Our shop builds belt-driven machine axes and bolts one drive to each. We need a 750 W servo motor with gearbox, complete with its belt pulley and ready to bolt on.

1. Volume is 2,000 a year. Cost aim: 480 euros each, made and assembled.
2. Ratings: 220 V, 750 W, reduction 30:1. The output gives 67 N m continuously at 100 rpm and 144 N m at peak. It runs at up to 200 rpm, both ways.
3. The belt is HTD 8M, 40 mm wide, and moves 288 mm per output turn. Its middle runs 40.5 mm in front of our frame's mounting face. At peak it pulls 3,142 N toward the mounting screws.
4. Our frame has four M10 threads, 40 mm apart along the belt and 70 mm across. A rib 38 mm wide and 10 mm high stands midway between the rows and starts 30 mm on the shaft's side of the nearer pair. The whole unit must shift at least 18 mm to tension the belt.
5. Our spares fix two faces.
   - Motor: 80 mm square, pilot 70 mm, four 7 mm holes on 90 mm, shaft 19 x 35 mm with a 6 mm key.
   - Gearbox output: 90 mm square, pilot 80 mm, four 6.6 mm holes on 100 mm, shaft 20 mm with a 6 mm key, ending 40.5 mm from the face.
6. The motor must come off without opening the gearbox.
7. Room: 370 x 240 x 135 mm without cables. Mass: 11 kg at most.
8. Backlash at the output: 15 arcmin at most.
9. Life: 20,000 h at rated load and speed.
10. Dust and splashed coolant, IP65, in air of 0 to 40 °C.
11. Position must be known after a power cut. The axis is horizontal, so nothing needs holding without power.

The designer's answer:

**1. Torque budget.** At 3,000 rpm, 750 W is 750 / 314 = 2.39 N m. Through 30:1 at an expected 94% efficiency that gives 67 N m at 100 rpm. The 144 N m peak needs 144 / (30 x 0.94) = 5.1 N m from the motor. The motor could give 8.36 N m, or 236 N m at the output, so the amplifier must limit it. I size the gears for 144 N m.

**2. Two planetary stages on one ring.** A worm gear at about 75% efficiency would give only 54 N m. A single planetary stage of 30:1 on a 120-tooth ring would need a sun of 120 / 29, about 4 teeth. Two stages work: suns of 24 and 30 teeth give 6 x 5 = 30. Both run in one fixed ring of module 0.5, so a single broach cuts the teeth for both stages. The cost aim decides this against two rings.

The first carrier has no bearing. It floats in its meshes, so the three planets share the load.

**3. The belt hangs on a 20 mm shaft.** The plate has a seat 4 mm deep, which brings the gearbox forward. The belt's middle is then 36.5 mm from the gearbox face and 32 mm from the shaft's shoulder. Bending there is 3,142 x 0.032 = 101 N m, or 128 MPa before the notch effect. On a flat plate the lever would be 36 mm. The shaft is therefore quenched and tempered 42CrMo4 with a 2.5 mm fillet and no circlip groove. I estimate a fatigue margin of 1.4 at peak torque, still to be tested.

**4. Taper rollers carry the pull.** Two 32006 bearings stand back to back, with pressure centres about 29.5 mm apart. The front one takes 3,142 x (44.5 + 29.5) / 29.5 = 7.9 kN. I estimate 25,000 h at 100 rpm even under constant peak pull. Ball bearings of the same bore and outside diameter, rated near 13 kN, would last under 1,000 h. A nut, M28 x 1, sets 1 kN of preload, and the output seal runs on its outside.

**5. Small teeth, little backlash.**
- Each mesh has 0.04 mm of play. The output stage gives 0.04 / 18.75 rad = 7.3 arcmin. The input stage adds 0.04 / 18 / 5 rad = 1.5 arcmin, and the needle bearings about 2.
- Each output planet's pin carries 144 / (3 x 0.01875) = 2,560 N at peak. It is held at both ends, and the planet turns on it in a full-complement needle bearing.
- Suns and planets are hobbed from 16MnCr5 and hardened. The ring is 42CrMo4, nitrided 0.15 mm deep, which distorts it less than quenching.

**6. A motor that slides out.** The input sun is pressed into a hub that clamps the 19 mm motor shaft. One M6 screw does it, reached through a 12.5 mm hole in the adapter, and the key backs it up. A separate jaw coupling about 66 mm long, in place of the 13 mm clamp collar, would take the unit past 370 mm.

The hub turns inside the lugs of a fixed circlip, which reach in to a radius of about 18.35 mm. Its own ring is therefore a flat snap ring without lugs, 16.8 mm in radius. A common shaft circlip must never be fitted there.

**7. Coils wound off the motor.** The stator has 12 teeth and the rotor 10 poles. The teeth form one star, held by 0.5 mm bridges at the bore. Coils are wound apart and pushed on from outside, then the yoke is pressed over them, so no winding needle needs room between the teeth. At 0.52 N m per ampere, 4.8 A gives 2.5 N m against the 2.39 needed. That 4% margin rests on a calculated constant, which must be measured.

**8. Plate and pulley.**
- 288 mm a turn at 8 mm pitch is 36 teeth.
- A slit taper bush grips the shaft, because a plain keyed bore would work loose under reversing load. Four M8 screws at 13 N m pull with about 32 kN. At a friction of 0.12 that holds roughly 230 N m, with a key behind it.
- The plate is C45, 14 mm thick. Its fork, 43 mm wide, straddles the frame's rib. Four slots give 20 mm of travel.
- Beside the slots, counted as 17.5 mm wide right through, bending is 3,142 x 33.5 / 1,372 mm³ = 77 MPa, under a quarter of normalised C45's yield point of about 340 MPa.

**9. Housings.** Output housing and motor adapter are 6061. In steel, their roughly 0.4 litre would add about 2 kg and break the mass limit. Eight M5 screws join the ring to the output housing, since that joint takes the full output torque. Four hold the adapter, which takes the motor's torque and weight.

**10. Sealing, heat and position.**
- The input seal's lip runs at up to 11 m/s on its 35 mm track, so it is FKM.
- Housing joints have liquid gasket. The encoder cover has a flat gasket squeezed from 1 to 0.8 mm.
- The clamp's tool hole faces up. Open, it would let coolant reach the clamp, and only the shaft seals would keep it out of gearbox and motor. A rubber plug closes it. Its ribs are 13.2 mm across, so even a hole drilled to 12.7 mm squeezes them by (13.2 - 12.7) / 2 = 0.25 mm all round.
- The encoder sits on the motor's tail, and a battery in the host keeps its turn count. A phenolic seat keeps heat from its board, yet I expect about 96 °C there in 40 °C air. Its parts must be rated for at least 105 °C.
- Power and encoder cables plug in on top of the motor. Inside, the leads and the encoder harness have loops, so the parts can be connected before they are closed up.

**Making, at 2,000 a year**
- Fork plate: cut and milled, nickel plated.
- Pulley: turned, grooves milled. Its flanges: stamped sheet, staked on.
- Output housing and adapter: extruded square bar, turned and drilled, so no casting tool is needed.
- Output shaft: forged, turned, milled, tempered, ground.
- Ring gear: turned, broached, nitrided, spigots ground.
- Motor frame and rear shield: die-cast A380 with machined seats, since ribs and hollows repeat on every unit.
- Encoder cover and coil insulators: moulded PBT.
- Stator and rotor sheets: stamped 0.5 mm electrical steel, bonded.
- Bought: bearings, seals, rings, keys, magnets, output planet pins, sockets, plugs and screws.

**Assembly**
1. Push the coils onto the star, press on the yoke, solder the connection board and shrink the stator into the warm frame.
2. Fit the front bearing and power socket, and connect the leads. Build and balance the rotor with its encoder hub, then press it in.
3. Add seal, rear shield, encoder, gasket and cover.
4. Fit the output planets in the shaft's windows. Mount the shaft in the output housing, set the preload, then add seal and ring gear.
5. Screw the plate to the gearbox flange now, because the adapter will block a straight driver.
6. Turn the input stage to and fro into mesh, with grease. Close with the adapter and check the backlash.
7. Slide in the motor, tighten its four screws, then the clamp. Push the plug into the tool hole.
8. Fit key, pulley and bush, and plug in the cables.

For service, pull the tool hole's plug, loosen the clamp and take out four M6 screws, and the motor slides off. The plug must go back in afterwards.

**Check against the brief**
- Volume: not shown. The processes suit 2,000 a year, but the makers' capacity has to be worked out.
- Cost: not costed; the parts must be priced against 480 euros before release. The single ring gear, bar-stock housings and separately wound coils serve it.
- 220 V, 750 W, 67 N m: to be tested. Ratio 30:1: met.
- 144 N m: to be tested, and only with the amplifier limited to 5.1 N m.
- 200 rpm: to be tested, at 6,000 rpm of the motor.
- Belt travel and position: met, 288 mm and 40.5 mm. The 40 mm belt has 44 mm between the flanges.
- Frame: met, with 2.5 mm beside the rib, at least 6 mm before its end, and 20 mm of travel for the 18 needed.
- Spares' faces: met. Motor 80 mm square, pilot 70, holes 7 on 90, shaft 19 x 35; gearbox 90 mm square, pilot 80, holes 6.6 on 100, shaft 20 x 40.5; 6 mm keys.
- Motor exchange: met, as hub and input seal stay in the adapter.
- Room: met, 331.5 x 218 x 120 mm of 370 x 240 x 135, bush screws and pulley rims included. With its travel it sweeps 238 mm.
- Mass: not yet sure. It is estimated at 9.5 to 10 kg, as little as 9% under the 11 kg limit, so the pieces' weights must be added up.
- Backlash: to be tested, about 11 arcmin expected. It depends on how much the teeth grow in hardening, and could reach 13.
- Life: to be tested. Of the bearings, the output planets' needles have the shortest fatigue life, an estimated 22,000 h. Wear of teeth and shaft seals still has to be worked out.
- 0 to 40 °C: to be tested. The encoder board is the weak spot; the winding runs hotter and must stay under class F's 155 °C.
- IP65: to be tested, with the plug in the clamp's tool hole.
- Position after a power cut: to be tested, and only with a 3.6 V battery in the host, which the buyer has yet to confirm.
- No brake: accepted for a horizontal axis. This drive must not hold a hanging load.

design.py (build123d, millimetres) builds the pieces and their assembly, and ends with product, the parts list, where each made piece names the folder of its shop programs. Its other words: bodies: what moves as one, the first standing still; joins: how the copies of a body hold; joints: a tree, each at 0 in the pose drawn; couples: gears, screws, belts and cables; cables: drawn only; order: each copy with the way it comes from, and how far; show: about six seconds of the product at work; stands: false if it is held, hung or bolted down; mounted: what a wall, door or bench holds; part_of: the larger machine; yearly: how many are made in a year; spec: the ratings, loads, sizes and flows of such a product; drives: what moves each axis; tolerances: datums, sizes and fits that matter, by piece. Part 1 of 3:

FILE: design.py
"""Servo belt drive: 750 W servo motor, planetary gearbox 30:1, fork plate and timing pulley."""

import math

from build123d import *


# Round pieces are built about z. In the product z becomes x, and x = 0 is the gearbox's mounting face.
# A contour is a list of (diameter, z) or (diameter, z, chamfer), with z rising.
AXIS_HEIGHT = 60
PRESS, STACK_PRESS = 0.03, 0.04  # interference: between made pieces, and of the stacks of sheets
SHRINK = 0.09  # of the stator in the heated frame
SEAT = 0.01  # a bearing's journal over its bore, k5
RING_FIT, CUP_FIT = 0.015, 0.02  # a bore under a bearing's outer ring, N7, and under a drawn cup, N6
PILOT_PLAY, RECESS_PLAY = 0.03, 0.04  # a spigot under its size, and the recess over it
EDGE_BREAK = 0.5  # on the cut edges of the plate and of the gearbox's squares, which a hand meets
PITCH = {2: 0.4, 2.5: 0.45, 3: 0.5, 4: 0.7, 5: 0.8, 6: 1, 8: 1.25}
CLEARANCE = {2: 2.4, 2.5: 2.9, 3: 3.4, 5: 5.5, 6: 6.6, 8: 9}
KEY_W, KEY_L, KEY_SHAFT_DEPTH, KEY_HUB_DEPTH = 6, 25, 3.5, 2.8  # DIN 6885
BEARINGS = {"32006": (30, 55, 17), "6906": (30, 47, 9), "6004": (20, 42, 12), "6202": (15, 35, 11)}
SEAL_W = 7  # DIN 3760
BORE_CLIP_T, BORE_CLIP_SLOT, BORE_CLIP_DEPTH = 1.75, 1.85, 1.25  # DIN 472, sizes 42 and 47

# Fork plate
PLATE_T, PLATE_H, PLATE_NEAR, PLATE_FAR, PLATE_CHAMFER, PLATE_EDGE = 14, 120, 45, 170, 1, 0.6
PLATE_WEB = 10  # left under the gearbox's seat
PLATE_SEAT_W = 92
PLATE_SEAT_R = 6.5  # the seat's closed end
PLATE_SILL_W = 86  # the broken edge at its open end stops short of the walls
FORK_GAP, FORK_ROOT, FORK_R = 43, 60, 10
SLOT_PLACES = [(along, across) for across in (35, -35) for along in (110, 150)]
SLOT_TRAVEL, SLOT_W, SLOT_SINK_W, SLOT_SINK_DEPTH, MOUTH_EDGE = 20, 11, 17.5, 9, 0.5

# Pulley for a belt 40 wide
PULLEY_X, PULLEY_L, PULLEY_TEETH, PULLEY_D = -61, 49, 36, 90.3
BELT_PITCH, GROOVE_DEPTH, GROOVE_R, GROOVE_FLANK, GROOVE_EDGE_R = 8, 3.6, 2.63, 7, 1  # ISO 13050 H8M (HTD 8M); the grooves' form
PULLEY_SHOULDER_D, PULLEY_SHOULDER_L, PULLEY_LIP_D = 73.5, 2.5, 75
RIM_D, RIM_T, RIM_FLAT_D, RIM_FLARE, RIM_PLAY = 96, 1.5, 88, 10, 0.2
OUTPUT_ANGLE = 140  # of the keyway

# Taper bush
BUSH_X, BUSH_COLLAR_D, BUSH_COLLAR_T, BUSH_SLIT, BUSH_PLAY = -69, 59, 5.5, 1, 0.6
BUSH_L, BUSH_D, TAPER_L, TAPER = 54, 32, 26, 1 / 10
BUSH_SCREW_PCD, BUSH_SCREW_L, BUSH_JACK_PCD = 45, 25, 48
BUSH_SCREW_ANGLES, BUSH_JACK_ANGLES = (45, 135, 225, 315), (90, 270)
PULLEY_TAP_DEPTH = 20

# Gearbox, outside
SQUARE, BARREL_D = 90, 89.5
FLANGE_T, FLANGE_CORNER_D, FLANGE_PCD, PILOT_D, PILOT_H = 8, 119, 100, 80, 3
NECK_D, NECK_END, WAIST_D, WAIST_END = 86, 16, 87.5, 30
RING_X, ADAPTER_X, MOTOR_X = 45.5, 81.5, 136.5
RING_L, ADAPTER_L = ADAPTER_X - RING_X, MOTOR_X - ADAPTER_X
CONE_Z, CONE_BLEND, CONE_EDGE_R, ADAPTER_CORNER_D, SEAM = 14.5, 6, 3, 120, 0.4
TOOL_HOLE_D, TOOL_HOLE_EDGE, CLAMP_X, CLAMP_OFFSET = 12.5, 0.5, 123.5, 14.5
TOOL_PLUG_L, TOOL_PLUG_HEAD_D, TOOL_PLUG_HEAD_T = 10, 17, 2  # it ends inside the adapter's wall, clear of the turning clamp
CORNER_ANGLES = (45, 135, 225, 315)

# Gearing: 1 + 120 / 24 = 6 in the input stage, 1 + 120 / 30 = 5 in the output stage
MODULE, PRESSURE_ANGLE, RING_ADDENDUM, CASE_DEPTH = 0.5, 25, 0.85, 0.15
THINNING, RING_THINNING = 0.02, 0.02  # with the needles' play, 11 arcmin of backlash at the output; the ring may stand 0.04 off centre before a mesh is tight
TOOTH_LEAD = 0.7  # chamfer on the tooth ends, by which the wheels find their mesh
RING_TEETH, SUN1_TEETH, SUN2_TEETH = 120, 24, 30
PLANET1_TEETH, PLANET2_TEETH = (RING_TEETH - SUN1_TEETH) // 2, (RING_TEETH - SUN2_TEETH) // 2
RATIO1, RATIO2 = 1 + RING_TEETH / SUN1_TEETH, 1 + RING_TEETH / SUN2_TEETH
ORBIT1, ORBIT2 = MODULE * (SUN1_TEETH + PLANET1_TEETH) / 2, MODULE * (SUN2_TEETH + PLANET2_TEETH) / 2
PLANET_ANGLES = (0, 120, 240)
NEEDLES1, NEEDLES2 = (8, 12, 10), (12, 18, 12)  # HK0810, and HN1212 with a full complement
PIN_OVER = 0.01  # the planets' pins over their bearings' size, to take up the needles' play
PIN1_D, PIN2_D = NEEDLES1[0] + PIN_OVER, NEEDLES2[0] + PIN_OVER
PLANET1_W, PLANET2_W, WASHER_T, FLOAT = 10.4, 18.4, 0.5, 0.1
RING_TIP_D = MODULE * (RING_TEETH - 2 * RING_ADDENDUM)

# Joints of the three housings, sealed with liquid gasket
SPIGOT_D, SPIGOT_FRONT, SPIGOT_REAR, CASE_PCD, CASE_SINK_D, CASE_TAP_DEPTH = 70, 3, 7.5, 78, 9.5, 12
SPIGOT_PLAY = 0.01  # of the ring's ground spigots in their recesses, H7/g6
FRONT_SCREW_ANGLES = [22.5 + 45 * k for k in range(8)]
REAR_SCREW_ANGLES = [60 + 90 * k for k in range(4)]  # under the motor's flange
FRONT_SCREW_Z, FRONT_SCREW_L, REAR_SCREW_Z, REAR_SCREW_L = 5.5, 50, 25, 35
DOWEL_D, DOWEL_L, DOWEL_IN_RING, DOWEL_ANGLES = 4, 10, 6, (270, 90)

# Output shaft and its carrier, in two taper roller bearings back to back, which a nut preloads
OUT_D, OUT_TIP, OUT_SHOULDER, OUT_KEY_Z = 20, -40.5, -4.5, -25
OUT_FILLET, JOURNAL_FILLET = 2.5, 0.8  # at the shoulders that the belt bends
OUT_BORE, OUT_OD, OUT_W = BEARINGS["32006"]
CAGE_D, CAGE_BORE, CAGE_Z, CAGE_L, CAGE_WEB = 58, 21.5, 41, 30, 5.4
OUT_SEAT, OUT_FIT = 0.02, 0.05  # the journal, m5, and the seats, which stay tight in warm aluminium
OUT_RIB_BORE, OUT_RIB_W, OUT_SEAL_D, OUT_SEAL_OD = 48, 2.5, 40, 62
OUT_RIB_Z = CAGE_Z - OUT_W - OUT_RIB_W
NUT_THREAD, NUT_PITCH, NUT_THREAD_L, NUT_AF, NUT_HEX_L, NUT_PLAY = 28, 1, 4.5, 34, 4, 0.03
NUT_L = OUT_RIB_Z - OUT_W - OUT_SHOULDER
UNDERCUT_D, UNDERCUT_L = 26.5, 2  # behind that thread
WINDOW_Z, WINDOW_L, WINDOW_W, WINDOW_R = CAGE_Z + CAGE_WEB, PLANET2_W + 2 * WASHER_T + 2 * FLOAT, 28, 3.2
WINDOW_FLOOR = 5
OUT_PIN_Z, OUT_PIN_L, OUT_PIN_VENT_D = 42, 28, 5  # the pins' holes are blind, so that they stay clear of the journal

# First carrier with the second sun. It has no bearing: it floats in its six meshes, so that the planets share the load
CARRIER_X, CARRIER_D, CARRIER_T, CARRIER_HUB_D, CARRIER_HUB_L = 71.5, 52, 6, 20, 5
NOSE_D, NOSE_L, NOSE_PLAY, END_PLAY = 8, 3, 0.3, 0.2  # the sun's nose lies loosely in the output shaft; it and a pip at the other end are the thrust faces
SUN2_X = WINDOW_Z + 2 * END_PLAY
SUN2_W, SUN2_SHANK, PIP_D = CARRIER_X - CARRIER_HUB_L - SUN2_X, (13, 8, 11, 2.5), 5  # a shank: diameter and length of its press seat, flats and length of its hexagon
SUN2_PRESS, SUN2_HEX_PLAY = 0.05, 0.04  # the press seat alone carries the peak torque; the hexagon, with this play across its flats, backs it up
PIN_HEAD_D, PIN_HEAD_T = 12, 1.5
PIN_L = CARRIER_T + PLANET1_W + 2 * WASHER_T + 2 * FLOAT

# Input side
IN_BORE, IN_OD, IN_W = BEARINGS["6906"]
IN_FIT = 0.03  # P7: the outer ring stays tight in warm aluminium
HUB_X, HUB_L, HUB_BEARING_Z, HUB_SEAL_D, HUB_COLLAR_D, HUB_COLLAR_L, HUB_FLOOR = 89.5, 40.5, 6.5, 35, 44, 13, 11
HUB_NOSE_D, HUB_NOSE_L = 20, 2  # it runs between the heads of the planets' pins
HUB_GROOVE_D, HUB_GROOVE_W, HUB_RING_T, HUB_RING_WALL, HUB_RING_GAP = 29, 1.6, 1.5, 2.3, 4  # snap ring WR30: it has no lugs, as it turns inside those of the adapter's circlip
HUB_PLAY, HUB_SLIT, HUB_CROSS_SLIT, CLAMP_SEAT, CLAMP_SINK_D, CLAMP_SCREW_L = 0.02, 1.5, 1, 6, 10.5, 20
TRIM_D, TRIM_DEPTH, TRIM_PCD, TRIM_ANGLES = 6, 11, 34, (-47, -21, 5)  # these holes balance the slits and the screw's seat, with screw and key in place
SUN1_X, SUN1_SHANK = 78, (10, 7, 8, 3.5)
SUN1_HEX_PLAY = 0.12  # the press seat alone centres this sun, and holds about 30 N m; the hexagon only backs it up
SUN1_W = HUB_X - SUN1_X
IN_BEARING_Z = HUB_X + HUB_BEARING_Z - ADAPTER_X
IN_SEAL_OD, IN_SEAL_Z, CLAMP_ROOM_D, MOTOR_RECESS, MOTOR_TAP_DEPTH = 52, 27, 60, 4, 14

# Motor, outside; z = 0 is its flange's face
MOTOR_SQUARE, MOTOR_L, MOTOR_FLANGE_T, MOTOR_FLANGE_R = 80, 118, 8, 3.5
MOTOR_PCD, MOTOR_HOLE_D, MOTOR_PILOT_D, MOTOR_PILOT_H = 90, 7, 70, 3
RELIEF, RELIEF_R, LOBE_R = 26, 6, 1.8  # the corners are cut back for the mounting screws
SHIELD_Z, SHIELD_T, DRAFT = 92, 7.5, 0.55
FRAME_L = SHIELD_Z  # metal on metal, sealed with liquid gasket
GASKET_T, GASKET_GAP, STOP_D = 1, 0.8, 5  # the cover stands on four stops, which set the gasket's squeeze
FRAME_TAPER = (FRAME_L - MOTOR_FLANGE_T) * math.tan(math.radians(DRAFT))
RECESS_D, RECESS_FLOOR, SEAL_BOSS_D, MOTOR_SEAL_OD, RIB_W, RIB_TOP, RIBS = 64, 3, 39.5, 35, 2.4, -1.5, 6
SHAFT_D, SHAFT_TIP, JACK_HOLE_Z = 19, -35, 9  # the key starts at the tip, and has an M3 hole to jack it out
TIE_FAR, TIE_NEAR = 34.8, 20.6
COVER_SCREWS = [(a * TIE_FAR, b * TIE_NEAR) for a in (1, -1) for b in (1, -1)]
SHIELD_SCREWS = [(y, x) for x, y in COVER_SCREWS]
COVER_Z = SHIELD_Z + SHIELD_T + GASKET_GAP
COVER_L, COVER_WALL, COVER_NOTCH, COVER_NOTCH_R = MOTOR_L - COVER_Z, 2.2, 4.5, 3.3
COVER_HOLE_D, COVER_DENT_W, COVER_DENT_L, COVER_DENT_DEPTH = 3.3, 10, 8, 0.7

# Motor, inside
STOCK = 0.5  # on the machined faces of the die castings
STATOR_D, STATOR_BORE, STACK_Z, SHEET_T, SHEETS, SLOTS, POLES = 73, 49, 25, 0.5, 80, 12, 10
STACK_L = SHEETS * SHEET_T
# The teeth are one star, held together by thin bridges at the bore. The coils are wound apart and pushed on from outside, and the yoke is pressed over them
TOOTH_W, SHOE_W, SHOE_BACK, SLOT_FLOOR, STAR_D, BRIDGE_T = 6, 10.2, 25.9, 32.4, 67, 0.5
CAP_R = (SHOE_BACK + SLOT_FLOOR) / 2
GUARD_H, GUARD_T, PAD_T, COIL_END, LINER_T, LINER_GAP = 5.5, 1.1, 1.2, 4.2, 0.2, 0.02
TURNS, WIRE_D, COIL_PIN = 40, 0.71, (30.5, 4)  # 0.78 over the enamel, laid in layers of 7, 7, 7, 7, 7 and 5; four coils in series give 0.52 N m an ampere when warm
BOARD_T, RING_BOARD_D, RING_BOARD_BORE, COIL_HOLE_D, LEAD_HOLE_D = 1.6, 71.5, 49.5, 1.1, 1.4
RING_BOARD_Z = STACK_Z + STACK_L + GUARD_H
LEAD_R, LEAD_ANGLES = 27, (75, 105, 135)
ROTOR_CORE_D, ROTOR_SEAT_D, MAGNET_T, MAGNET_EDGE_T, MAGNET_ARC, MAGNET_SKEW, BAND_T = 42, 22, 2.8, 1.6, 32, 3, 0.2
POLE_RIB_W, POLE_RIB_H = 1.3, 0.6  # between the magnets
TAB_W, TAB_H, BALANCE_D, BALANCE_T = 4, 1.5, 47.5, 3
BALANCE_Z = (STACK_Z - BALANCE_T, STACK_Z + STACK_L, STACK_Z + STACK_L + BALANCE_T)  # the finished rotor is balanced to G2.5 by drilling them; no two rotors' holes are alike, and none is drawn
FRONT_BORE, FRONT_OD, FRONT_W = BEARINGS["6004"]
REAR_BORE, REAR_OD, REAR_W = BEARINGS["6202"]
FRONT_BEARING_Z, REAR_BEARING_Z, FRAME_FLOOR, FRONT_BOSS_D, FRONT_BOSS_END = 5.5, 77, 6.5, 49.5, 21.3
MOTOR_SEAL_Z, SEAL_STOP_D = -2.5, 32
TAIL_D, TAIL_END = 8, 98
WAVE_H, WAVE_FREE, WAVE_BITE = 1.7, 2.7, 0.15  # the wave washer as fitted, as sold, and how far it is drawn into each seat
CREEP_CORD, CREEP_DEPTH, CREEP_W = 1.5, 1.2, 2  # an O-ring round each bearing keeps it from turning in the warm aluminium
SHIELD_SPIGOT_L, SHIELD_WEB, SHIELD_FLOOR, SHIELD_BOSS_D, SHIELD_HOLE_D = 5.5, 5, 1, 42, 28
SHIELD_RIM_D, SHIELD_RIM_H, SHIELD_ROOM_D, SHIELD_SINK_D, SHIELD_SINK = 71.6, 3, 65, 6, 3.3
FLUTE_D, FLUTE_PCD, FLUTE_Z = 5, 69.2, 4.5  # they core out the eight screw ribs; a nose on the stator lies in one, and clocks it
FLUTE_ANGLES = [corner + side * 14 for corner in CORNER_ANGLES for side in (-1, 1)]
TIE_TAP_DEPTH, COVER_SCREW_L = 10, 20
EARTH_PLACE, EARTH_Z, EARTH_POCKET_W, EARTH_TAP_DEPTH = COVER_SCREWS[0], 82.5, 6.4, 6.5  # in a rib of the frame; the pocket is milled bare, and masked from the paint
EARTH_ANGLE = math.degrees(math.atan2(EARTH_PLACE[1], EARTH_PLACE[0]))
ENCODER_D, ENCODER_ROOM_D, ENCODER_PCD, ENCODER_ANGLES, SEAT_H, SEAT_FLOOR, SEAT_PILOT_H = 55, 41, 48, (30, 150, 270), 12, 1.5, 1.5
SENDER_D, SENDER_T, SENDER_TOP, SENDER_HUB_D, SENDER_GRIP = 10, 2.5, 102.8, 14, 7  # the encoder's magnet, 1.1 under its sensor; the zero is taught after assembly
SENDER_HUB_Z, COUNTER_SENSOR_R = TAIL_END - SENDER_GRIP, 15.5

# Sockets and plugs: place along the motor, across it, and the height of the seat
POWER_AT, POWER_SIZE, POWER_SCREWS = (66, -5.5, 39), (20, 28), [(a * 7.5, b * 11) for a in (1, -1) for b in (1, -1)]
SIGNAL_AT, SIGNAL_SIZE, SIGNAL_SCREWS = (111.5, 5, 38.6), (12, 22), [(2.5, -8), (-2.5, 8)]
POWER_PLUG_SCREWS, SIGNAL_PLUG_SCREWS = [(0, 12.5), (0, -12.5)], [(-3, -8.2), (3, 8.2)]
POWER_WINDOW, POWER_WINDOW_AT, SIGNAL_WINDOW = (13, 15), 2.2, (4.6, 9)
SOCKET_T, SOCKET_EAR, SHROUD_H, PLUG_H, PLUG_SINK, GLAND_H = 3.2, 1.4, 7, 13.3, 2, 9.2
POWER_CABLE_D, SIGNAL_CABLE_D = 6.5, 6
POWER_GLAND, SIGNAL_GLAND = (2.5, 29, 1, 10, 12), (0, 25, 4, 7, 8.5)  # offset, length from the middle, length of its cap and of its nut, and where it meets the plug
LABEL_T = 0.15


def on_circle(diameter, angles):
    return [(diameter / 2 * math.cos(math.radians(a)), diameter / 2 * math.sin(math.radians(a))) for a in angles]


def contours(outside, bore=None):
    """Both contours with their chamfers worked out, as lists of (diameter, z)."""
    bore = bore or [(0, outside[0][1]), (0, outside[-1][1])]
    loop, done = [*outside, *bore[::-1]], []
    for k, (d, z, *size) in enumerate(loop):
        ends = [(d, z)]
        if size:
            ends = []
            for other in (loop[k - 1], loop[(k + 1) % len(loop)]):
                part = size[0] / math.hypot((other[0] - d) / 2, other[1] - z)
                ends.append((d + (other[0] - d) * part, z + (other[1] - z) * part))
        done.append(ends)
    return sum(done[: len(outside)], []), sum(done[len(outside) :], [])[::-1]


def half_section(outside, bore=None, blends=()):
    """blends: (diameter, z, radius) of the corners that are rounded."""
    outside, bore = contours(outside, bore)
    with BuildSketch(Plane.XZ) as section:
        Polygon(*[(d / 2, z) for d, z in outside + bore[::-1]], align=None)
        for d, z, radius in blends:
            fillet(section.vertices().sort_by_distance((d / 2, z))[0], radius)
    return section.sketch


def band(inner, outer, z0, z1):
    return half_section([(outer, z0), (outer, z1)], [(inner, z0), (inner, z1)])


def drill_depth(size, depth):
    return depth + 3 * PITCH[size]


def blind_hole(d, depth, tap=0, tap_depth=0):
    """A drilled hole from z = 0 down, with the drill's point."""
    thread = [(tap, 0), (tap, -tap_depth), (d, -tap_depth)] if tap else [(d, 0)]
    points = [(0, 0), *thread, (d, -depth), (0, -depth - 0.3 * d)]
    with BuildPart() as hole:
        with BuildSketch(Plane.XZ):
            Polygon(*[(a / 2, z) for a, z in points], align=None)
        revolve(axis=Axis.Z)
    return hole.part


def tapped_hole(size, depth):
    return blind_hole(size - PITCH[size], drill_depth(size, depth), size, depth)


def from_above(z, places):
    return Locations(*[Pos(x, y, z) for x, y in places])


def from_below(z, places):
    return Locations(*[Pos(x, y, z) * Rot(180, 0, 0) for x, y in places])


UP, DOWN = (Align.CENTER, Align.CENTER, Align.MIN), (Align.CENTER, Align.CENTER, Align.MAX)


def flank(teeth, tip_d, root_d, thinning):
    """(radius, half the tooth's angle) from root to tip of the involute."""
    pressure = math.radians(PRESSURE_ANGLE)
    base = MODULE * teeth / 2 * math.cos(pressure)
    half = (math.pi / 2 - thinning / MODULE) / teeth + math.tan(pressure) - pressure
    first, last = (math.sqrt(max((d / 2 / base) ** 2 - 1, 0)) for d in (root_d, tip_d))
    rolls = [first + (last - first) * k / 4 for k in range(5)]
    return [(base * math.hypot(1, t), half - t + math.atan(t)) for t in rolls]


def toothed(teeth, tip_d, root_d, thinning):
    """A wheel's outline, with a tooth on +x."""
    side = flank(teeth, tip_d, root_d, thinning)
    pitch, root, foot, edges = 2 * math.pi / teeth, root_d / 2, side[0][1], []
    for k in range(teeth):

        def at(r, a):
            return Vector(r * math.cos(k * pitch + a), r * math.sin(k * pitch + a))

        for way in (-1, 1):
            edges.append(Edge.make_three_point_arc(*[at(r, way * a) for r, a in (side[0], side[3], side[4])]))
            if side[0][0] > root + 0.001:
                edges.append(Edge.make_line(at(root, way * foot), at(side[0][0], way * foot)))
        edges.append(Edge.make_three_point_arc(*[at(tip_d / 2, way * side[-1][1]) for way in (-1, 0, 1)]))
        edges.append(Edge.make_three_point_arc(at(root, foot), at(root, pitch / 2), at(root, pitch - foot)))
    return Face(Wire(edges))


def tip_diameter(teeth):
    return MODULE * (teeth + 2)


def gear(teeth):
    return toothed(teeth, tip_diameter(teeth), MODULE * (teeth - 2.5), THINNING)


def tooth_ends(teeth, *faces):
    """What the chamfers take off a wheel; faces: (z, the way into the wheel)."""
    tip = tip_diameter(teeth) / 2
    with BuildSketch(Plane.XZ) as corners:
        for z, way in faces:
            with Locations((tip, z)):
                Polygon((-TOOTH_LEAD, 0), (1, 0), (1, way * (TOOTH_LEAD + 1)), align=None)
    return corners.sketch


def hexagon(flats, angle=0):
    """With a corner at that angle."""
    with BuildSketch() as section:
        RegularPolygon(flats / 2, 6, major_radius=False, rotation=angle)
    return section.sketch


def keyway_in_shaft(d, z, length):
    """The pocket of a key on the shaft's +x side."""
    with BuildPart() as pocket:
        with BuildSketch(Plane.YZ.offset(d / 2 - KEY_SHAFT_DEPTH)):
            with Locations((0, z)):
                SlotOverall(length, KEY_W, rotation=90)
        extrude(amount=KEY_W)
    return pocket.part


def keyway_in_hub(d, z0, z1):
    with BuildPart() as way:
        with Locations((0, 0, z0)):
            Box(d / 2 + KEY_HUB_DEPTH, KEY_W, z1 - z0, align=(Align.MIN, Align.CENTER, Align.MIN))
    return way.part


# ---------------------------------------------------------------- plate and pulley


def make_fork_plate():
    back = PLATE_T - PLATE_WEB
    with BuildPart() as plate:
        with BuildSketch(Plane.XY.offset(-PLATE_WEB)) as outline:
            with Locations((-PLATE_NEAR, 0)):
                Rectangle(PLATE_NEAR + PLATE_FAR, PLATE_H, align=(Align.MIN, Align.CENTER))
            chamfer(outline.vertices(), PLATE_CHAMFER)
            with Locations((FORK_ROOT, 0)):
                RectangleRounded(PLATE_FAR, FORK_GAP, FORK_R, align=(Align.MIN, Align.CENTER), mode=Mode.SUBTRACT)
            chamfer(outline.vertices().group_by(Axis.X)[-1].sort_by(Axis.Y)[1:3], EDGE_BREAK)
        extrude(amount=PLATE_T)
        levels = plate.edges().group_by(Axis.Z)
        chamfer(levels[0] + levels[-1], PLATE_EDGE)
        with BuildSketch() as seat:
            with Locations((PLATE_SEAT_W / 2, 0)):
                RectangleRounded(2 * PLATE_SEAT_W, PLATE_SEAT_W, PLATE_SEAT_R, align=(Align.MAX, Align.CENTER))
        extrude(amount=back, mode=Mode.SUBTRACT)
        extrude(Pos(0, 0, back - EDGE_BREAK) * seat.sketch, back, taper=-45, mode=Mode.SUBTRACT)
        with BuildSketch(Plane.XZ):
            with Locations((-PLATE_NEAR, 0)):
                Polygon((0, 0), (0, -EDGE_BREAK), (EDGE_BREAK, 0), align=None)
        extrude(amount=PLATE_SILL_W / 2, both=True, mode=Mode.SUBTRACT)
        revolve(half_section([(PILOT_D + 2 * EDGE_BREAK, -PLATE_WEB), (PILOT_D, EDGE_BREAK - PLATE_WEB), (PILOT_D, -0.5), (PILOT_D + 1, 0)]), Axis.Z, mode=Mode.SUBTRACT)
        with from_below(-PLATE_WEB, on_circle(FLANGE_PCD, CORNER_ANGLES)):
            CounterSinkHole(6 / 2, 6 / 2 + MOUTH_EDGE, counter_sink_angle=90)
        for width, depth in ((SLOT_W, PLATE_T), (SLOT_SINK_W, SLOT_SINK_DEPTH)):
            with BuildSketch(Plane.XY.offset(-PLATE_WEB)):
                with Locations(*SLOT_PLACES):
                    SlotCenterToCenter(SLOT_TRAVEL, width)
            extrude(amount=depth, mode=Mode.SUBTRACT)
        mouths = [wire for side in (0, -1) for wire in plate.faces().sort_by(Axis.Z)[side].inner_wires() if wire.center().X > FORK_ROOT]
        chamfer([edge for wire in mouths for edge in wire.edges()], MOUTH_EDGE)
    return plate.part


TAPER_END = BUSH_X + BUSH_L - PULLEY_X  # in the pulley
PULLEY_BORE = [
    (BUSH_D + BUSH_PLAY, 0, 0.5),
    (BUSH_D + BUSH_PLAY, TAPER_END - TAPER_L - BUSH_PLAY / TAPER),
    (BUSH_D - TAPER * (PULLEY_L - TAPER_END + TAPER_L), PULLEY_L, 0.5),
]
PULLEY_LIP_H = PULLEY_SHOULDER_L - RIM_T


def pulley_groove(offset=0):
    """Half of the groove on +x, so far off its wall: the floor, both ends of the flank and the edge's end, then the edge's centre."""
    centre, along = Vector(PULLEY_D / 2 - GROOVE_DEPTH + GROOVE_R, 0), Vector(1, 0).rotate(Axis.Z, GROOVE_FLANK)
    across = along.rotate(Axis.Z, 90)
    foot = centre + across * (GROOVE_R + GROOVE_EDGE_R)
    run = math.sqrt(foot.dot(along) ** 2 + (PULLEY_D / 2 - GROOVE_EDGE_R) ** 2 - foot.length**2) - foot.dot(along)
    edge = foot + along * run
    wall = centre + across * (GROOVE_R - offset)
    return centre - Vector(GROOVE_R - offset, 0), wall, wall + along * run, edge + edge.normalized() * (GROOVE_EDGE_R + offset), edge


def pulley_section():
    floor, foot, head, land, edge = pulley_groove()
    with BuildSketch() as groove:
        with BuildLine():
            RadiusArc(floor, foot, GROOVE_R)
            Line(foot, head)
            RadiusArc(head, land, -GROOVE_EDGE_R)
            Line(land, (PULLEY_D, 0))
            mirror(about=Plane.XZ)
        make_face()
    with BuildSketch() as section:
        Circle(PULLEY_D / 2)
        with PolarLocations(0, PULLEY_TEETH):
            add(groove.sketch, mode=Mode.SUBTRACT)
    return section.sketch


def pulley_body(shoulder):
    """shoulder: the contour of the front end, from the face to the teeth."""
    outside = shoulder + [(d, PULLEY_L - z) for d, z in shoulder[::-1]]
    with BuildPart() as pulley:
        with BuildSketch(Plane.XY.offset(PULLEY_SHOULDER_L)):
            add(pulley_section())
        extrude(amount=PULLEY_L - 2 * PULLEY_SHOULDER_L)
        revolve(half_section(outside), Axis.Z)
        revolve(half_section(contours(outside, PULLEY_BORE)[1]), Axis.Z, mode=Mode.SUBTRACT)
        with from_below(0, on_circle(BUSH_SCREW_PCD, BUSH_SCREW_ANGLES)):
            add(tapped_hole(8, PULLEY_TAP_DEPTH), mode=Mode.SUBTRACT)
    return pulley.part


def make_pulley():
    staked = [(PULLEY_SHOULDER_D, 0), (PULLEY_LIP_D, PULLEY_LIP_H / 2), (PULLEY_LIP_D, PULLEY_LIP_H)]
    return pulley_body([*staked, (PULLEY_SHOULDER_D, PULLEY_LIP_H), (PULLEY_SHOULDER_D, PULLEY_SHOULDER_L)])


RIM_RISE = (RIM_D - RIM_FLAT_D) / 2 * math.tan(math.radians(RIM_FLARE))


def make_pulley_flange():
    face = [((PULLEY_SHOULDER_D + RIM_PLAY) / 2, 0), (RIM_FLAT_D / 2, 0), (RIM_D / 2, RIM_RISE)]
    with BuildPart() as flange:
        with BuildSketch(Plane.XZ) as section:
            Polygon(*face, *[(r, z + RIM_T) for r, z in face[::-1]], align=None)
            fillet(section.vertices().group_by(Axis.X)[1], 4 * RIM_T)
        revolve(axis=Axis.Z)
    return flange.part


BUSH_OUTSIDE = [(BUSH_COLLAR_D, 0, 0.4), (BUSH_COLLAR_D, BUSH_COLLAR_T, 0.4), (BUSH_D, BUSH_COLLAR_T), (BUSH_D, BUSH_L - TAPER_L), (BUSH_D - TAPER * TAPER_L, BUSH_L, 0.4)]
BUSH_BORE = [(OUT_D - 0.02, 0, 0.4), (OUT_D - 0.02, BUSH_L, 0.4)]  # as it is once the screws have drawn it tight


def make_taper_bush():
    with BuildPart() as bush:
        revolve(half_section(BUSH_OUTSIDE, BUSH_BORE), Axis.Z)
        add(keyway_in_hub(OUT_D, 0, BUSH_L), mode=Mode.SUBTRACT)
        Box(BUSH_COLLAR_D, BUSH_SLIT, BUSH_L, align=(Align.MAX, Align.CENTER, Align.MIN), mode=Mode.SUBTRACT)
        with Locations(*on_circle(BUSH_SCREW_PCD, BUSH_SCREW_ANGLES)):
            Hole(CLEARANCE[8] / 2)
        with Locations(*on_circle(BUSH_JACK_PCD, BUSH_JACK_ANGLES)):
            Hole(6 / 2)  # M6, to jack the bush out
    return bush.part


# ---------------------------------------------------------------- gearbox

HOUSING_OUTSIDE = [
    (PILOT_D - PILOT_PLAY, -PILOT_H, 0.5),
    (PILOT_D - PILOT_PLAY, 0),
    (FLANGE_CORNER_D, 0, EDGE_BREAK),
    (FLANGE_CORNER_D, FLANGE_T, EDGE_BREAK),
    (NECK_D, FLANGE_T),
    (NECK_D, NECK_END - 0.75),
    (WAIST_D, NECK_END),
    (WAIST_D, WAIST_END),
    (BARREL_D, WAIST_END + 1),
    (BARREL_D, RING_X, SEAM),
]
HOUSING_BORE = [
    (OUT_SEAL_OD, -PILOT_H, 0.6),
    (OUT_SEAL_OD, SEAL_W - PILOT_H),
    (OUT_OD - OUT_FIT, SEAL_W - PILOT_H, 0.6),
    (OUT_OD - OUT_FIT, OUT_RIB_Z),
    (OUT_RIB_BORE, OUT_RIB_Z),
    (OUT_RIB_BORE, OUT_RIB_Z + OUT_RIB_W),
    (OUT_OD - OUT_FIT, OUT_RIB_Z + OUT_RIB_W),
    (OUT_OD - OUT_FIT, CAGE_Z - 1, 0.6),
    (CAGE_D + 2, CAGE_Z - 1),
    (CAGE_D + 2, RING_X - SPIGOT_FRONT - 0.2),
    (SPIGOT_D, RING_X - SPIGOT_FRONT - 0.2),
    (SPIGOT_D, RING_X, 0.5),
]
FRONT_DOWEL, REAR_DOWEL = on_circle(CASE_PCD, DOWEL_ANGLES)
DOWEL_DEPTH, DOWEL_SLIP_D = DOWEL_IN_RING + 2, DOWEL_D + 0.1


def square_edges(part, *levels):
    """The straight edges of a square flange at these heights."""
    return part.edges().filter_by(GeomType.LINE).filter_by(lambda edge: edge.length > SQUARE / 2 and round(edge.center().Z, 3) in levels)


def make_output_housing():
    with BuildPart() as housing:
        revolve(half_section(HOUSING_OUTSIDE, HOUSING_BORE), Axis.Z)
        Box(SQUARE, SQUARE, 4 * RING_X, mode=Mode.INTERSECT)
        chamfer(square_edges(housing, 0, FLANGE_T), EDGE_BREAK)
        with from_above(0, on_circle(FLANGE_PCD, CORNER_ANGLES)):
            Cylinder(CLEARANCE[6] / 2, FLANGE_T, align=UP, mode=Mode.SUBTRACT)
        with from_below(-PILOT_H, on_circle(CASE_PCD, FRONT_SCREW_ANGLES)):
            CounterBoreHole(CLEARANCE[5] / 2, CASE_SINK_D / 2, PILOT_H + FRONT_SCREW_Z)
        with from_above(RING_X, [FRONT_DOWEL]):
            add(blind_hole(DOWEL_SLIP_D, DOWEL_L / 2), mode=Mode.SUBTRACT)
    return housing.part


RING_OUTSIDE = [
    (SPIGOT_D - SPIGOT_PLAY, -SPIGOT_FRONT, 0.5),
    (SPIGOT_D - SPIGOT_PLAY, 0),
    (BARREL_D, 0, SEAM),
    (BARREL_D, RING_L, SEAM),
    (SPIGOT_D - SPIGOT_PLAY, RING_L),
    (SPIGOT_D - SPIGOT_PLAY, RING_L + SPIGOT_REAR, 0.5),
]
RING_BORE = [(RING_TIP_D, -SPIGOT_FRONT, TOOTH_LEAD), (RING_TIP_D, RING_L + SPIGOT_REAR, TOOTH_LEAD)]
RING_GAPS = (RING_TEETH, MODULE * (RING_TEETH + 2.5), RING_TIP_D - 0.1, -RING_THINNING)


def make_ring_gear():
    with BuildPart() as ring:
        revolve(half_section(RING_OUTSIDE, RING_BORE), Axis.Z)
        with from_below(0, on_circle(CASE_PCD, FRONT_SCREW_ANGLES)):
            add(tapped_hole(5, CASE_TAP_DEPTH), mode=Mode.SUBTRACT)
        with from_above(RING_L, on_circle(CASE_PCD, REAR_SCREW_ANGLES)):
            add(tapped_hole(5, CASE_TAP_DEPTH), mode=Mode.SUBTRACT)
        with from_below(0, [FRONT_DOWEL]):
            add(blind_hole(DOWEL_D, DOWEL_DEPTH), mode=Mode.SUBTRACT)
        with from_above(RING_L, [REAR_DOWEL]):
            add(blind_hole(DOWEL_D, DOWEL_DEPTH), mode=Mode.SUBTRACT)
        extrude(toothed(*RING_GAPS), 2 * RING_L, both=True, mode=Mode.SUBTRACT)
    return ring.part


ADAPTER_OUTSIDE = [(BARREL_D, 0, SEAM), (BARREL_D, CONE_Z), (ADAPTER_CORNER_D, CONE_Z + (ADAPTER_CORNER_D - BARREL_D) / 2), (ADAPTER_CORNER_D, ADAPTER_L, EDGE_BREAK)]
ADAPTER_BLENDS = [(*ADAPTER_OUTSIDE[1], CONE_BLEND), (*ADAPTER_OUTSIDE[2], CONE_EDGE_R)]
ADAPTER_FLOOR = CARRIER_X + PIN_L + PIN_HEAD_T + 0.7 - ADAPTER_X
ADAPTER_BORE = [
    (SPIGOT_D, 0, 0.5),
    (SPIGOT_D, SPIGOT_REAR + 0.2),
    (CAGE_D + 2, SPIGOT_REAR + 0.2),
    (CAGE_D + 2, ADAPTER_FLOOR),
    (IN_OD - IN_FIT, ADAPTER_FLOOR, 0.5),
    (IN_OD - IN_FIT, IN_BEARING_Z + IN_W),
    (IN_OD - 4, IN_BEARING_Z + IN_W),
    (IN_OD - 4, IN_SEAL_Z),
    (IN_SEAL_OD, IN_SEAL_Z),
    (IN_SEAL_OD, IN_SEAL_Z + SEAL_W + 0.5, 0.5),
    (CLAMP_ROOM_D, IN_SEAL_Z + SEAL_W + 0.5),
    (CLAMP_ROOM_D, ADAPTER_L - MOTOR_RECESS),
    (MOTOR_PILOT_D + RECESS_PLAY, ADAPTER_L - MOTOR_RECESS),
    (MOTOR_PILOT_D + RECESS_PLAY, ADAPTER_L, 0.5),
]
ADAPTER_GROOVE = (IN_OD + 2 * BORE_CLIP_DEPTH, IN_BEARING_Z - BORE_CLIP_SLOT, IN_BEARING_Z)


def make_motor_adapter():
    with BuildPart() as adapter:
        revolve(half_section(ADAPTER_OUTSIDE, ADAPTER_BORE, ADAPTER_BLENDS), Axis.Z)
        Box(SQUARE, SQUARE, 4 * ADAPTER_L, mode=Mode.INTERSECT)
        chamfer(square_edges(adapter, ADAPTER_L), EDGE_BREAK)
        revolve(band(0, *ADAPTER_GROOVE), Axis.Z, mode=Mode.SUBTRACT)
        with from_above(ADAPTER_L, on_circle(CASE_PCD, REAR_SCREW_ANGLES)):
            CounterBoreHole(CLEARANCE[5] / 2, CASE_SINK_D / 2, ADAPTER_L - REAR_SCREW_Z)
        with from_above(ADAPTER_L, on_circle(MOTOR_PCD, CORNER_ANGLES)):
            add(tapped_hole(6, MOTOR_TAP_DEPTH), mode=Mode.SUBTRACT)
        with from_below(0, [REAR_DOWEL]):
            add(blind_hole(DOWEL_SLIP_D, DOWEL_L / 2), mode=Mode.SUBTRACT)
        with Locations(Pos(-CLAMP_OFFSET, SQUARE / 2, CLAMP_X - ADAPTER_X) * Rot(-90, 0, 0)):
            CounterSinkHole(TOOL_HOLE_D / 2, TOOL_HOLE_D / 2 + TOOL_HOLE_EDGE, SQUARE / 2, 90)
    return adapter.part


def make_tool_hole_plug():
    """Its head lies on z = 0. The ribbed shank is drawn as the hole squeezes it."""
    with BuildPart() as stopper:
        revolve(half_section([(TOOL_HOLE_D, -TOOL_PLUG_L, 1), (TOOL_HOLE_D, 0), (TOOL_PLUG_HEAD_D, 0), (TOOL_PLUG_HEAD_D, TOOL_PLUG_HEAD_T, 0.5)]), Axis.Z)
    return stopper.part


THREAD_END = OUT_SHOULDER + NUT_THREAD_L
OUT_OUTSIDE = [
    (OUT_D, OUT_TIP, 1),
    (OUT_D, OUT_SHOULDER),
    (NUT_THREAD, OUT_SHOULDER, 0.7),
    (NUT_THREAD, THREAD_END),
    (UNDERCUT_D, THREAD_END + (NUT_THREAD - UNDERCUT_D) / 2),
    (UNDERCUT_D, THREAD_END + UNDERCUT_L),
    (OUT_BORE + OUT_SEAT, THREAD_END + UNDERCUT_L, 0.4),
    (OUT_BORE + OUT_SEAT, CAGE_Z),
    (CAGE_D, CAGE_Z, 0.5),
    (CAGE_D, CAGE_Z + CAGE_L, 0.5),
]
OUT_BLENDS = [(*OUT_OUTSIDE[1], OUT_FILLET), (*OUT_OUTSIDE[4], 1), (*OUT_OUTSIDE[5], 0.6), (*OUT_OUTSIDE[7], JOURNAL_FILLET)]
OUT_POCKET = [
    (0, WINDOW_Z - NOSE_L),
    (NOSE_D + NOSE_PLAY, WINDOW_Z - NOSE_L),
    (NOSE_D + NOSE_PLAY, WINDOW_Z, 0.5),
    (CAGE_BORE, WINDOW_Z),
    (CAGE_BORE, CAGE_Z + CAGE_L, 0.5),
]
END_TAP_DEPTH = 14  # M6 in the shafts' ends


def make_output_shaft():
    with BuildPart() as shaft:
        revolve(half_section(OUT_OUTSIDE, [(0, OUT_TIP), *OUT_POCKET], OUT_BLENDS), Axis.Z)
        for angle in PLANET_ANGLES:
            with BuildSketch(Plane(Rot(0, 0, angle) * Plane.YZ.location).offset(WINDOW_FLOOR)):
                with Locations((0, WINDOW_Z + WINDOW_L / 2)):
                    RectangleRounded(WINDOW_W, WINDOW_L, WINDOW_R)
            extrude(amount=CAGE_D / 2, mode=Mode.SUBTRACT)
        with from_above(OUT_PIN_Z, on_circle(2 * ORBIT2, PLANET_ANGLES)):
            Cylinder((PIN2_D - PRESS) / 2, CAGE_L, align=UP, mode=Mode.SUBTRACT)
            Cylinder(OUT_PIN_VENT_D / 2, OUT_PIN_Z - CAGE_Z, align=DOWN, mode=Mode.SUBTRACT)
        add(keyway_in_shaft(OUT_D, OUT_KEY_Z, KEY_L), mode=Mode.SUBTRACT)
        with from_below(OUT_TIP, [(0, 0)]):
            add(tapped_hole(6, END_TAP_DEPTH), mode=Mode.SUBTRACT)
    return shaft.part


NUT_OUTSIDE = [(OUT_SEAL_D - 2, 0), (OUT_SEAL_D - 2, NUT_HEX_L), (OUT_SEAL_D, NUT_HEX_L + 1), (OUT_SEAL_D, NUT_L, 0.3)]
NUT_BORE = [(NUT_THREAD, 0, 0.3), (NUT_THREAD, NUT_THREAD_L), (OUT_BORE + OUT_SEAT + NUT_PLAY, NUT_THREAD_L), (OUT_BORE + OUT_SEAT + NUT_PLAY, NUT_L, 0.3)]


def make_bearing_nut():
    """Centred on the journal's end. The seal runs on it, on a track that no bearing passes over."""
    with BuildPart() as nut:
        revolve(half_section(NUT_OUTSIDE, NUT_BORE), Axis.Z)
        with BuildSketch():
            Circle(OUT_SEAL_D / 2)
            add(hexagon(NUT_AF), mode=Mode.SUBTRACT)
        extrude(amount=NUT_HEX_L, mode=Mode.SUBTRACT)
    return nut.part


def planet_blank(teeth, needles, width):
    tip, seat = tip_diameter(teeth), needles[1] - CUP_FIT
    return [(tip, 0, TOOTH_LEAD), (tip, width, TOOTH_LEAD)], [(seat, 0, 0.3), (seat, width, 0.3)]


def planet(teeth, needles, width):
    with BuildPart() as wheel:
        extrude(gear(teeth), width, dir=(0, 0, 1))
        revolve(tooth_ends(teeth, (0, 1), (width, -1)), Axis.Z, mode=Mode.SUBTRACT)
        revolve(half_section(contours(*planet_blank(teeth, needles, width))[1]), Axis.Z, mode=Mode.SUBTRACT)
    return wheel.part


def make_output_planet():
    return planet(PLANET2_TEETH, NEEDLES2, PLANET2_W)


def make_input_planet():
    return planet(PLANET1_TEETH, NEEDLES1, PLANET1_W)


def sun_shank(width, shank, press):
    """The contour behind a sun's teeth, whose ends are the shoulder that it is pressed up to."""
    d, seat, _, flats_l = shank
    return [(d + press, width), (d + press, width + seat - 0.5), (d - 0.3, width + seat - 0.2), (d - 0.3, width + seat + flats_l, 0.5)]


def sun(teeth, width, shank, press, angle=0):
    d, seat, flats, flats_l = shank
    with BuildPart() as wheel:
        extrude(gear(teeth), width, dir=(0, 0, 1))
        revolve(tooth_ends(teeth, (0, 1)), Axis.Z, mode=Mode.SUBTRACT)
        revolve(half_section(sun_shank(width, shank, press)), Axis.Z)
        with BuildSketch(Plane.XY.offset(width + seat - 0.2)):
            Circle(d)
            add(hexagon(flats, angle), mode=Mode.SUBTRACT)
        extrude(amount=flats_l + 0.2, mode=Mode.SUBTRACT)
    return wheel.part


SUN2_NOSE, NOSE_BLENDS = [(NOSE_D, -NOSE_L - END_PLAY, 0.8), (NOSE_D, 0)], [(NOSE_D, 0, 0.5)]
SUN2_PIP = [(PIP_D, SUN2_W + SUN2_SHANK[1] + SUN2_SHANK[3]), (PIP_D, SUN1_X - END_PLAY - SUN2_X, 0.3)]


def make_output_sun():
    with BuildPart() as wheel:
        add(sun(SUN2_TEETH, SUN2_W, SUN2_SHANK, SUN2_PRESS))
        revolve(half_section([*SUN2_NOSE, (NOSE_D + 2, 0), (NOSE_D + 2, 1)], blends=NOSE_BLENDS), Axis.Z)
        revolve(half_section(SUN2_PIP), Axis.Z)
    return wheel.part


SUN1_ANGLE = 180 / SUN1_TEETH  # a corner of its hexagon lies in line with a gap


def make_input_sun():
    return sun(SUN1_TEETH, SUN1_W, SUN1_SHANK, PRESS, -SUN1_ANGLE)


CARRIER_OUTSIDE = [(CARRIER_HUB_D, -CARRIER_HUB_L, 0.5), (CARRIER_HUB_D, 0), (CARRIER_D, 0, 0.3), (CARRIER_D, CARRIER_T, 0.3)]
CARRIER_SEAT_END = SUN2_SHANK[1] - CARRIER_HUB_L
CARRIER_BORE = [(SUN2_SHANK[0], -CARRIER_HUB_L, 0.3), (SUN2_SHANK[0], CARRIER_SEAT_END), (SUN2_SHANK[2], CARRIER_SEAT_END), (SUN2_SHANK[2], CARRIER_T)]


def make_input_carrier():
    with BuildPart() as carrier:
        revolve(half_section(CARRIER_OUTSIDE, CARRIER_BORE), Axis.Z)
        extrude(hexagon(SUN2_SHANK[2] + SUN2_HEX_PLAY), CARRIER_T, mode=Mode.SUBTRACT)
        with Locations(*on_circle(2 * ORBIT1, PLANET_ANGLES)):
            Hole((PIN1_D - PRESS) / 2)
    return carrier.part


PIN_OUTSIDE = [(PIN1_D, 0, 0.5), (PIN1_D, PIN_L), (PIN_HEAD_D, PIN_L), (PIN_HEAD_D, PIN_L + PIN_HEAD_T, 0.4)]

def make_input_planet_pin():
    with BuildPart() as pin:
        revolve(half_section(PIN_OUTSIDE), Axis.Z)
    return pin.part


HUB_COLLAR_Z = HUB_L - HUB_COLLAR_L
HUB_OUTSIDE = [
    (HUB_NOSE_D, 0, 0.3),
    (HUB_NOSE_D, HUB_NOSE_L),
    (IN_BORE + SEAT, HUB_NOSE_L, 0.5),
    (IN_BORE + SEAT, HUB_BEARING_Z + IN_W),
    (HUB_SEAL_D, HUB_BEARING_Z + IN_W, 0.8),
    (HUB_SEAL_D, HUB_COLLAR_Z),
    (HUB_COLLAR_D, HUB_COLLAR_Z, 0.4),
    (HUB_COLLAR_D, HUB_L, 0.4),
]
HUB_BORE = [
    (SUN1_SHANK[0], 0, 0.3),
    (SUN1_SHANK[0], SUN1_SHANK[1]),
    (SUN1_SHANK[2], SUN1_SHANK[1]),
    (SUN1_SHANK[2], HUB_FLOOR),
    (SHAFT_D + HUB_PLAY, HUB_FLOOR),
    (SHAFT_D + HUB_PLAY, HUB_L, 0.6),
]
HUB_GROOVE = (HUB_GROOVE_D, HUB_BEARING_Z - HUB_GROOVE_W, HUB_BEARING_Z)
HUB_RELIEF = (SHAFT_D + 2 * KEY_HUB_DEPTH + 0.4, HUB_FLOOR, HUB_FLOOR + 3)  # where the keyway runs out


def make_clamp_hub():
    with BuildPart() as hub:
        revolve(half_section(HUB_OUTSIDE, HUB_BORE), Axis.Z)
        extrude(hexagon(SUN1_SHANK[2] + SUN1_HEX_PLAY), HUB_FLOOR, mode=Mode.SUBTRACT)
        revolve(band(HUB_GROOVE_D, HUB_COLLAR_D, *HUB_GROOVE[1:]), Axis.Z, mode=Mode.SUBTRACT)
        revolve(band(0, *HUB_RELIEF), Axis.Z, mode=Mode.SUBTRACT)
        add(keyway_in_hub(SHAFT_D, HUB_RELIEF[2], HUB_L), mode=Mode.SUBTRACT)
        with Locations((0, 0, HUB_COLLAR_Z)):
            Box(HUB_COLLAR_D, HUB_COLLAR_D, HUB_CROSS_SLIT, align=(Align.MAX, Align.CENTER, Align.MAX), mode=Mode.SUBTRACT)
            Box(HUB_COLLAR_D, HUB_SLIT, HUB_COLLAR_L, align=(Align.MAX, Align.CENTER, Align.MIN), mode=Mode.SUBTRACT)
        with Locations(Pos(-CLAMP_OFFSET, 0, CLAMP_X - HUB_X) * Rot(-90, 0, 0)):
            Hole(6 / 2)
            Cylinder(CLEARANCE[6] / 2, HUB_COLLAR_D, align=UP, mode=Mode.SUBTRACT)
        with BuildSketch(Plane.XZ.offset(-CLAMP_SEAT)):
            with Locations((-HUB_COLLAR_D / 2, CLAMP_X - HUB_X)):
                SlotCenterToCenter(HUB_COLLAR_D - 2 * CLAMP_OFFSET, CLAMP_SINK_D)
        extrude(amount=-HUB_COLLAR_D, mode=Mode.SUBTRACT)
        with from_above(HUB_L, on_circle(TRIM_PCD, TRIM_ANGLES)):
            add(blind_hole(TRIM_D, TRIM_DEPTH), mode=Mode.SUBTRACT)
    return hub.part


# ---------------------------------------------------------------- motor


def motor_outline(inset, lobe_r=None):
    """The section of the motor's body, so far inside that at the flange."""
    with BuildSketch() as outline:
        Rectangle(MOTOR_SQUARE - 2 * inset, 2 * (RELIEF - inset))
        Rectangle(2 * (RELIEF - inset), MOTOR_SQUARE - 2 * inset)
        fillet(outline.vertices().filter_by(lambda v: abs(abs(v.X) - abs(v.Y)) < 1), RELIEF_R + inset)
        fillet(outline.vertices().filter_by(lambda v: max(abs(v.X), abs(v.Y)) > MOTOR_SQUARE / 2 - inset - 0.1), lobe_r or LOBE_R - inset)
    return outline.sketch


def motor_body(z0, z1, inset, draft, lobe_r=None):
    """That section from z0 to z1, narrowing by its draft."""
    with BuildPart() as body:
        for z in (z0, z1):
            with BuildSketch(Plane.XY.offset(z)):
                add(motor_outline(inset + (z - z0) * math.tan(math.radians(draft)), lobe_r))
        loft(ruled=True)
    return body.part


def drafted(d, depth, angle):
    """A diameter after so much depth of draft."""
    return d - 2 * depth * math.tan(math.radians(angle))


def frame_casting():
    front, rear = -MOTOR_PILOT_H - STOCK, FRAME_L + STOCK
    mouth, seat = STATOR_D - STOCK, FRONT_OD - STOCK
    room = [
        (drafted(seat, FRONT_BOSS_END - FRONT_BEARING_Z, 2), FRONT_BEARING_Z + STOCK),
        (seat, FRONT_BOSS_END),
        (drafted(FRONT_BOSS_D, FRONT_BOSS_END - FRAME_FLOOR, 2.5), FRONT_BOSS_END, 0.8),
        (FRONT_BOSS_D, FRAME_FLOOR, 1),
        (drafted(mouth, rear - FRAME_FLOOR, 1), FRAME_FLOOR, 0.6),
        (mouth, rear),
    ]
    depth = RECESS_FLOOR - front
    recess = [(RECESS_D, front), (drafted(RECESS_D, depth, 4), RECESS_FLOOR, 1)], [(SEAL_BOSS_D, front), (drafted(SEAL_BOSS_D, -depth, 4), RECESS_FLOOR, 1)]
    with BuildPart() as casting:
        with BuildSketch(Plane.XY.offset(MOTOR_FLANGE_T)):
            RectangleRounded(MOTOR_SQUARE, MOTOR_SQUARE, MOTOR_FLANGE_R)
        extrude(amount=-MOTOR_FLANGE_T - STOCK, taper=1.7)
        add(motor_body(MOTOR_FLANGE_T, rear, 0, DRAFT))
        revolve(half_section([(MOTOR_PILOT_D + STOCK, front), (MOTOR_PILOT_D + 2 * STOCK, 0)]), Axis.Z)
        revolve(half_section(*recess), Axis.Z, mode=Mode.SUBTRACT)
        with BuildSketch(Plane.XY.offset(RECESS_FLOOR)):
            with PolarLocations((RECESS_D + SEAL_BOSS_D) / 4, RIBS, 90):
                Rectangle((RECESS_D - SEAL_BOSS_D) / 2 + 2, RIB_W + 0.6)
        extrude(amount=RIB_TOP - RECESS_FLOOR, taper=4)
        revolve(half_section(room), Axis.Z, mode=Mode.SUBTRACT)
        with from_above(FLUTE_Z, on_circle(FLUTE_PCD, FLUTE_ANGLES)):
            Cone(FLUTE_D / 2, drafted(FLUTE_D, -FRAME_L, DRAFT) / 2, FRAME_L, align=UP, mode=Mode.SUBTRACT)
        revolve(half_section([(MOTOR_SEAL_OD - STOCK, front), (MOTOR_SEAL_OD - 3 * STOCK, RECESS_FLOOR)]), Axis.Z, mode=Mode.SUBTRACT)
    return casting.part


FRAME_FACE = [(MOTOR_PILOT_D - PILOT_PLAY, -MOTOR_PILOT_H, 0.4), (MOTOR_PILOT_D - PILOT_PLAY, 0), (1.5 * MOTOR_SQUARE, 0)]
FRAME_SEAL_SEAT = [
    (MOTOR_SEAL_OD + 1, -MOTOR_PILOT_H),
    (MOTOR_SEAL_OD, -MOTOR_PILOT_H + 0.5),
    (MOTOR_SEAL_OD, MOTOR_SEAL_Z + SEAL_W),
    (SEAL_STOP_D, MOTOR_SEAL_Z + SEAL_W),
    (SEAL_STOP_D, FRONT_BEARING_Z),
]
FRAME_BEARING_SEAT = [(FRONT_OD - RING_FIT, FRONT_BEARING_Z), (FRONT_OD - RING_FIT, FRONT_BOSS_END - 0.5), (FRONT_OD + 1, FRONT_BOSS_END)]
FRAME_GROOVES = [
    (FRONT_OD + 2 * CREEP_DEPTH, FRONT_BEARING_Z + (FRONT_W - CREEP_W) / 2, FRONT_BEARING_Z + (FRONT_W + CREEP_W) / 2),
    (FRONT_OD + 2 * BORE_CLIP_DEPTH, FRONT_BEARING_Z + FRONT_W, FRONT_BEARING_Z + FRONT_W + BORE_CLIP_SLOT),
]
FRAME_STATOR_SEAT = [(STATOR_D, STACK_Z), (STATOR_D, FRAME_L - 0.9), (STATOR_D + 0.7, FRAME_L)]
POWER_SEAT, WINDOW_CORNER = (POWER_SIZE[0] + 1, POWER_SIZE[1] + 5), 2.7


def on_top(at):
    """A socket's seat in the motor's coordinates: x along the motor, y across it, z up."""
    return Plane((at[1], at[2], at[0]), (0, 0, 1), (0, 1, 0))


def make_motor_frame():
    with BuildPart() as frame:
        add(frame_casting())
        face = contours(FRAME_FACE)[0]
        revolve(half_section([(face[-1][0], -SEAL_W), face[-1]], [(0, -SEAL_W), (0, -MOTOR_PILOT_H), *face[:-1]]), Axis.Z, mode=Mode.SUBTRACT)
        split(bisect_by=Plane.XY.offset(FRAME_L), keep=Keep.BOTTOM)
        for seat in (FRAME_SEAL_SEAT, FRAME_BEARING_SEAT, FRAME_STATOR_SEAT):
            revolve(half_section(seat), Axis.Z, mode=Mode.SUBTRACT)
        for groove in FRAME_GROOVES:
            revolve(band(0, *groove), Axis.Z, mode=Mode.SUBTRACT)
        with from_above(0, on_circle(MOTOR_PCD, CORNER_ANGLES)):
            Cylinder(MOTOR_HOLE_D / 2, MOTOR_FLANGE_T, align=UP, mode=Mode.SUBTRACT)
        with from_above(FRAME_L, SHIELD_SCREWS):
            add(tapped_hole(3, TIE_TAP_DEPTH), mode=Mode.SUBTRACT)
        with BuildSketch(Plane.XY.offset(EARTH_Z)):
            SlotCenterPoint((0, 0), EARTH_PLACE, EARTH_POCKET_W)
            Rectangle(MOTOR_SQUARE, 2 * MOTOR_SQUARE, align=(Align.MAX, Align.CENTER), mode=Mode.SUBTRACT)
        extrude(amount=FRAME_L - EARTH_Z, mode=Mode.SUBTRACT)
        with from_above(EARTH_Z, [EARTH_PLACE]):
            add(tapped_hole(3, EARTH_TAP_DEPTH), mode=Mode.SUBTRACT)
        with BuildSketch(on_top(POWER_AT)):
            RectangleRounded(*POWER_SEAT, WINDOW_CORNER)
        extrude(amount=2, mode=Mode.SUBTRACT)
        with BuildSketch(on_top(POWER_AT)):
            with Locations((POWER_WINDOW_AT, 0)):
                RectangleRounded(*POWER_WINDOW, WINDOW_CORNER)
            with Locations(*POWER_SCREWS):
                Circle(2 / 2)
        extrude(amount=-10, mode=Mode.SUBTRACT)
    return frame.part


SHIELD_NOSE = REAR_BEARING_Z - SHIELD_Z
SHIELD_SHOULDER = SHIELD_NOSE + REAR_W + WAVE_H
SHIELD_TOP, SHIELD_UNDER = SHIELD_T + SHIELD_RIM_H, SHIELD_FLOOR - SHIELD_WEB
SHIELD_SPIGOT = [(STATOR_D - PILOT_PLAY, -SHIELD_SPIGOT_L, 0.5), (STATOR_D - PILOT_PLAY, 0), (1.5 * MOTOR_SQUARE, 0)]
SHIELD_RIM = [(1.5 * MOTOR_SQUARE, SHIELD_T), (SHIELD_RIM_D, SHIELD_T), (SHIELD_RIM_D, SHIELD_TOP, 0.5)]
SHIELD_BORE = [(REAR_OD + 1, SHIELD_NOSE), (REAR_OD + PILOT_PLAY, SHIELD_NOSE + 0.5), (REAR_OD + PILOT_PLAY, SHIELD_SHOULDER), (SHIELD_HOLE_D, SHIELD_SHOULDER), (SHIELD_HOLE_D, SHIELD_FLOOR)]
SHIELD_GROOVE = (REAR_OD + 2 * CREEP_DEPTH, SHIELD_NOSE + (REAR_W - CREEP_W) / 2, SHIELD_NOSE + (REAR_W + CREEP_W) / 2)
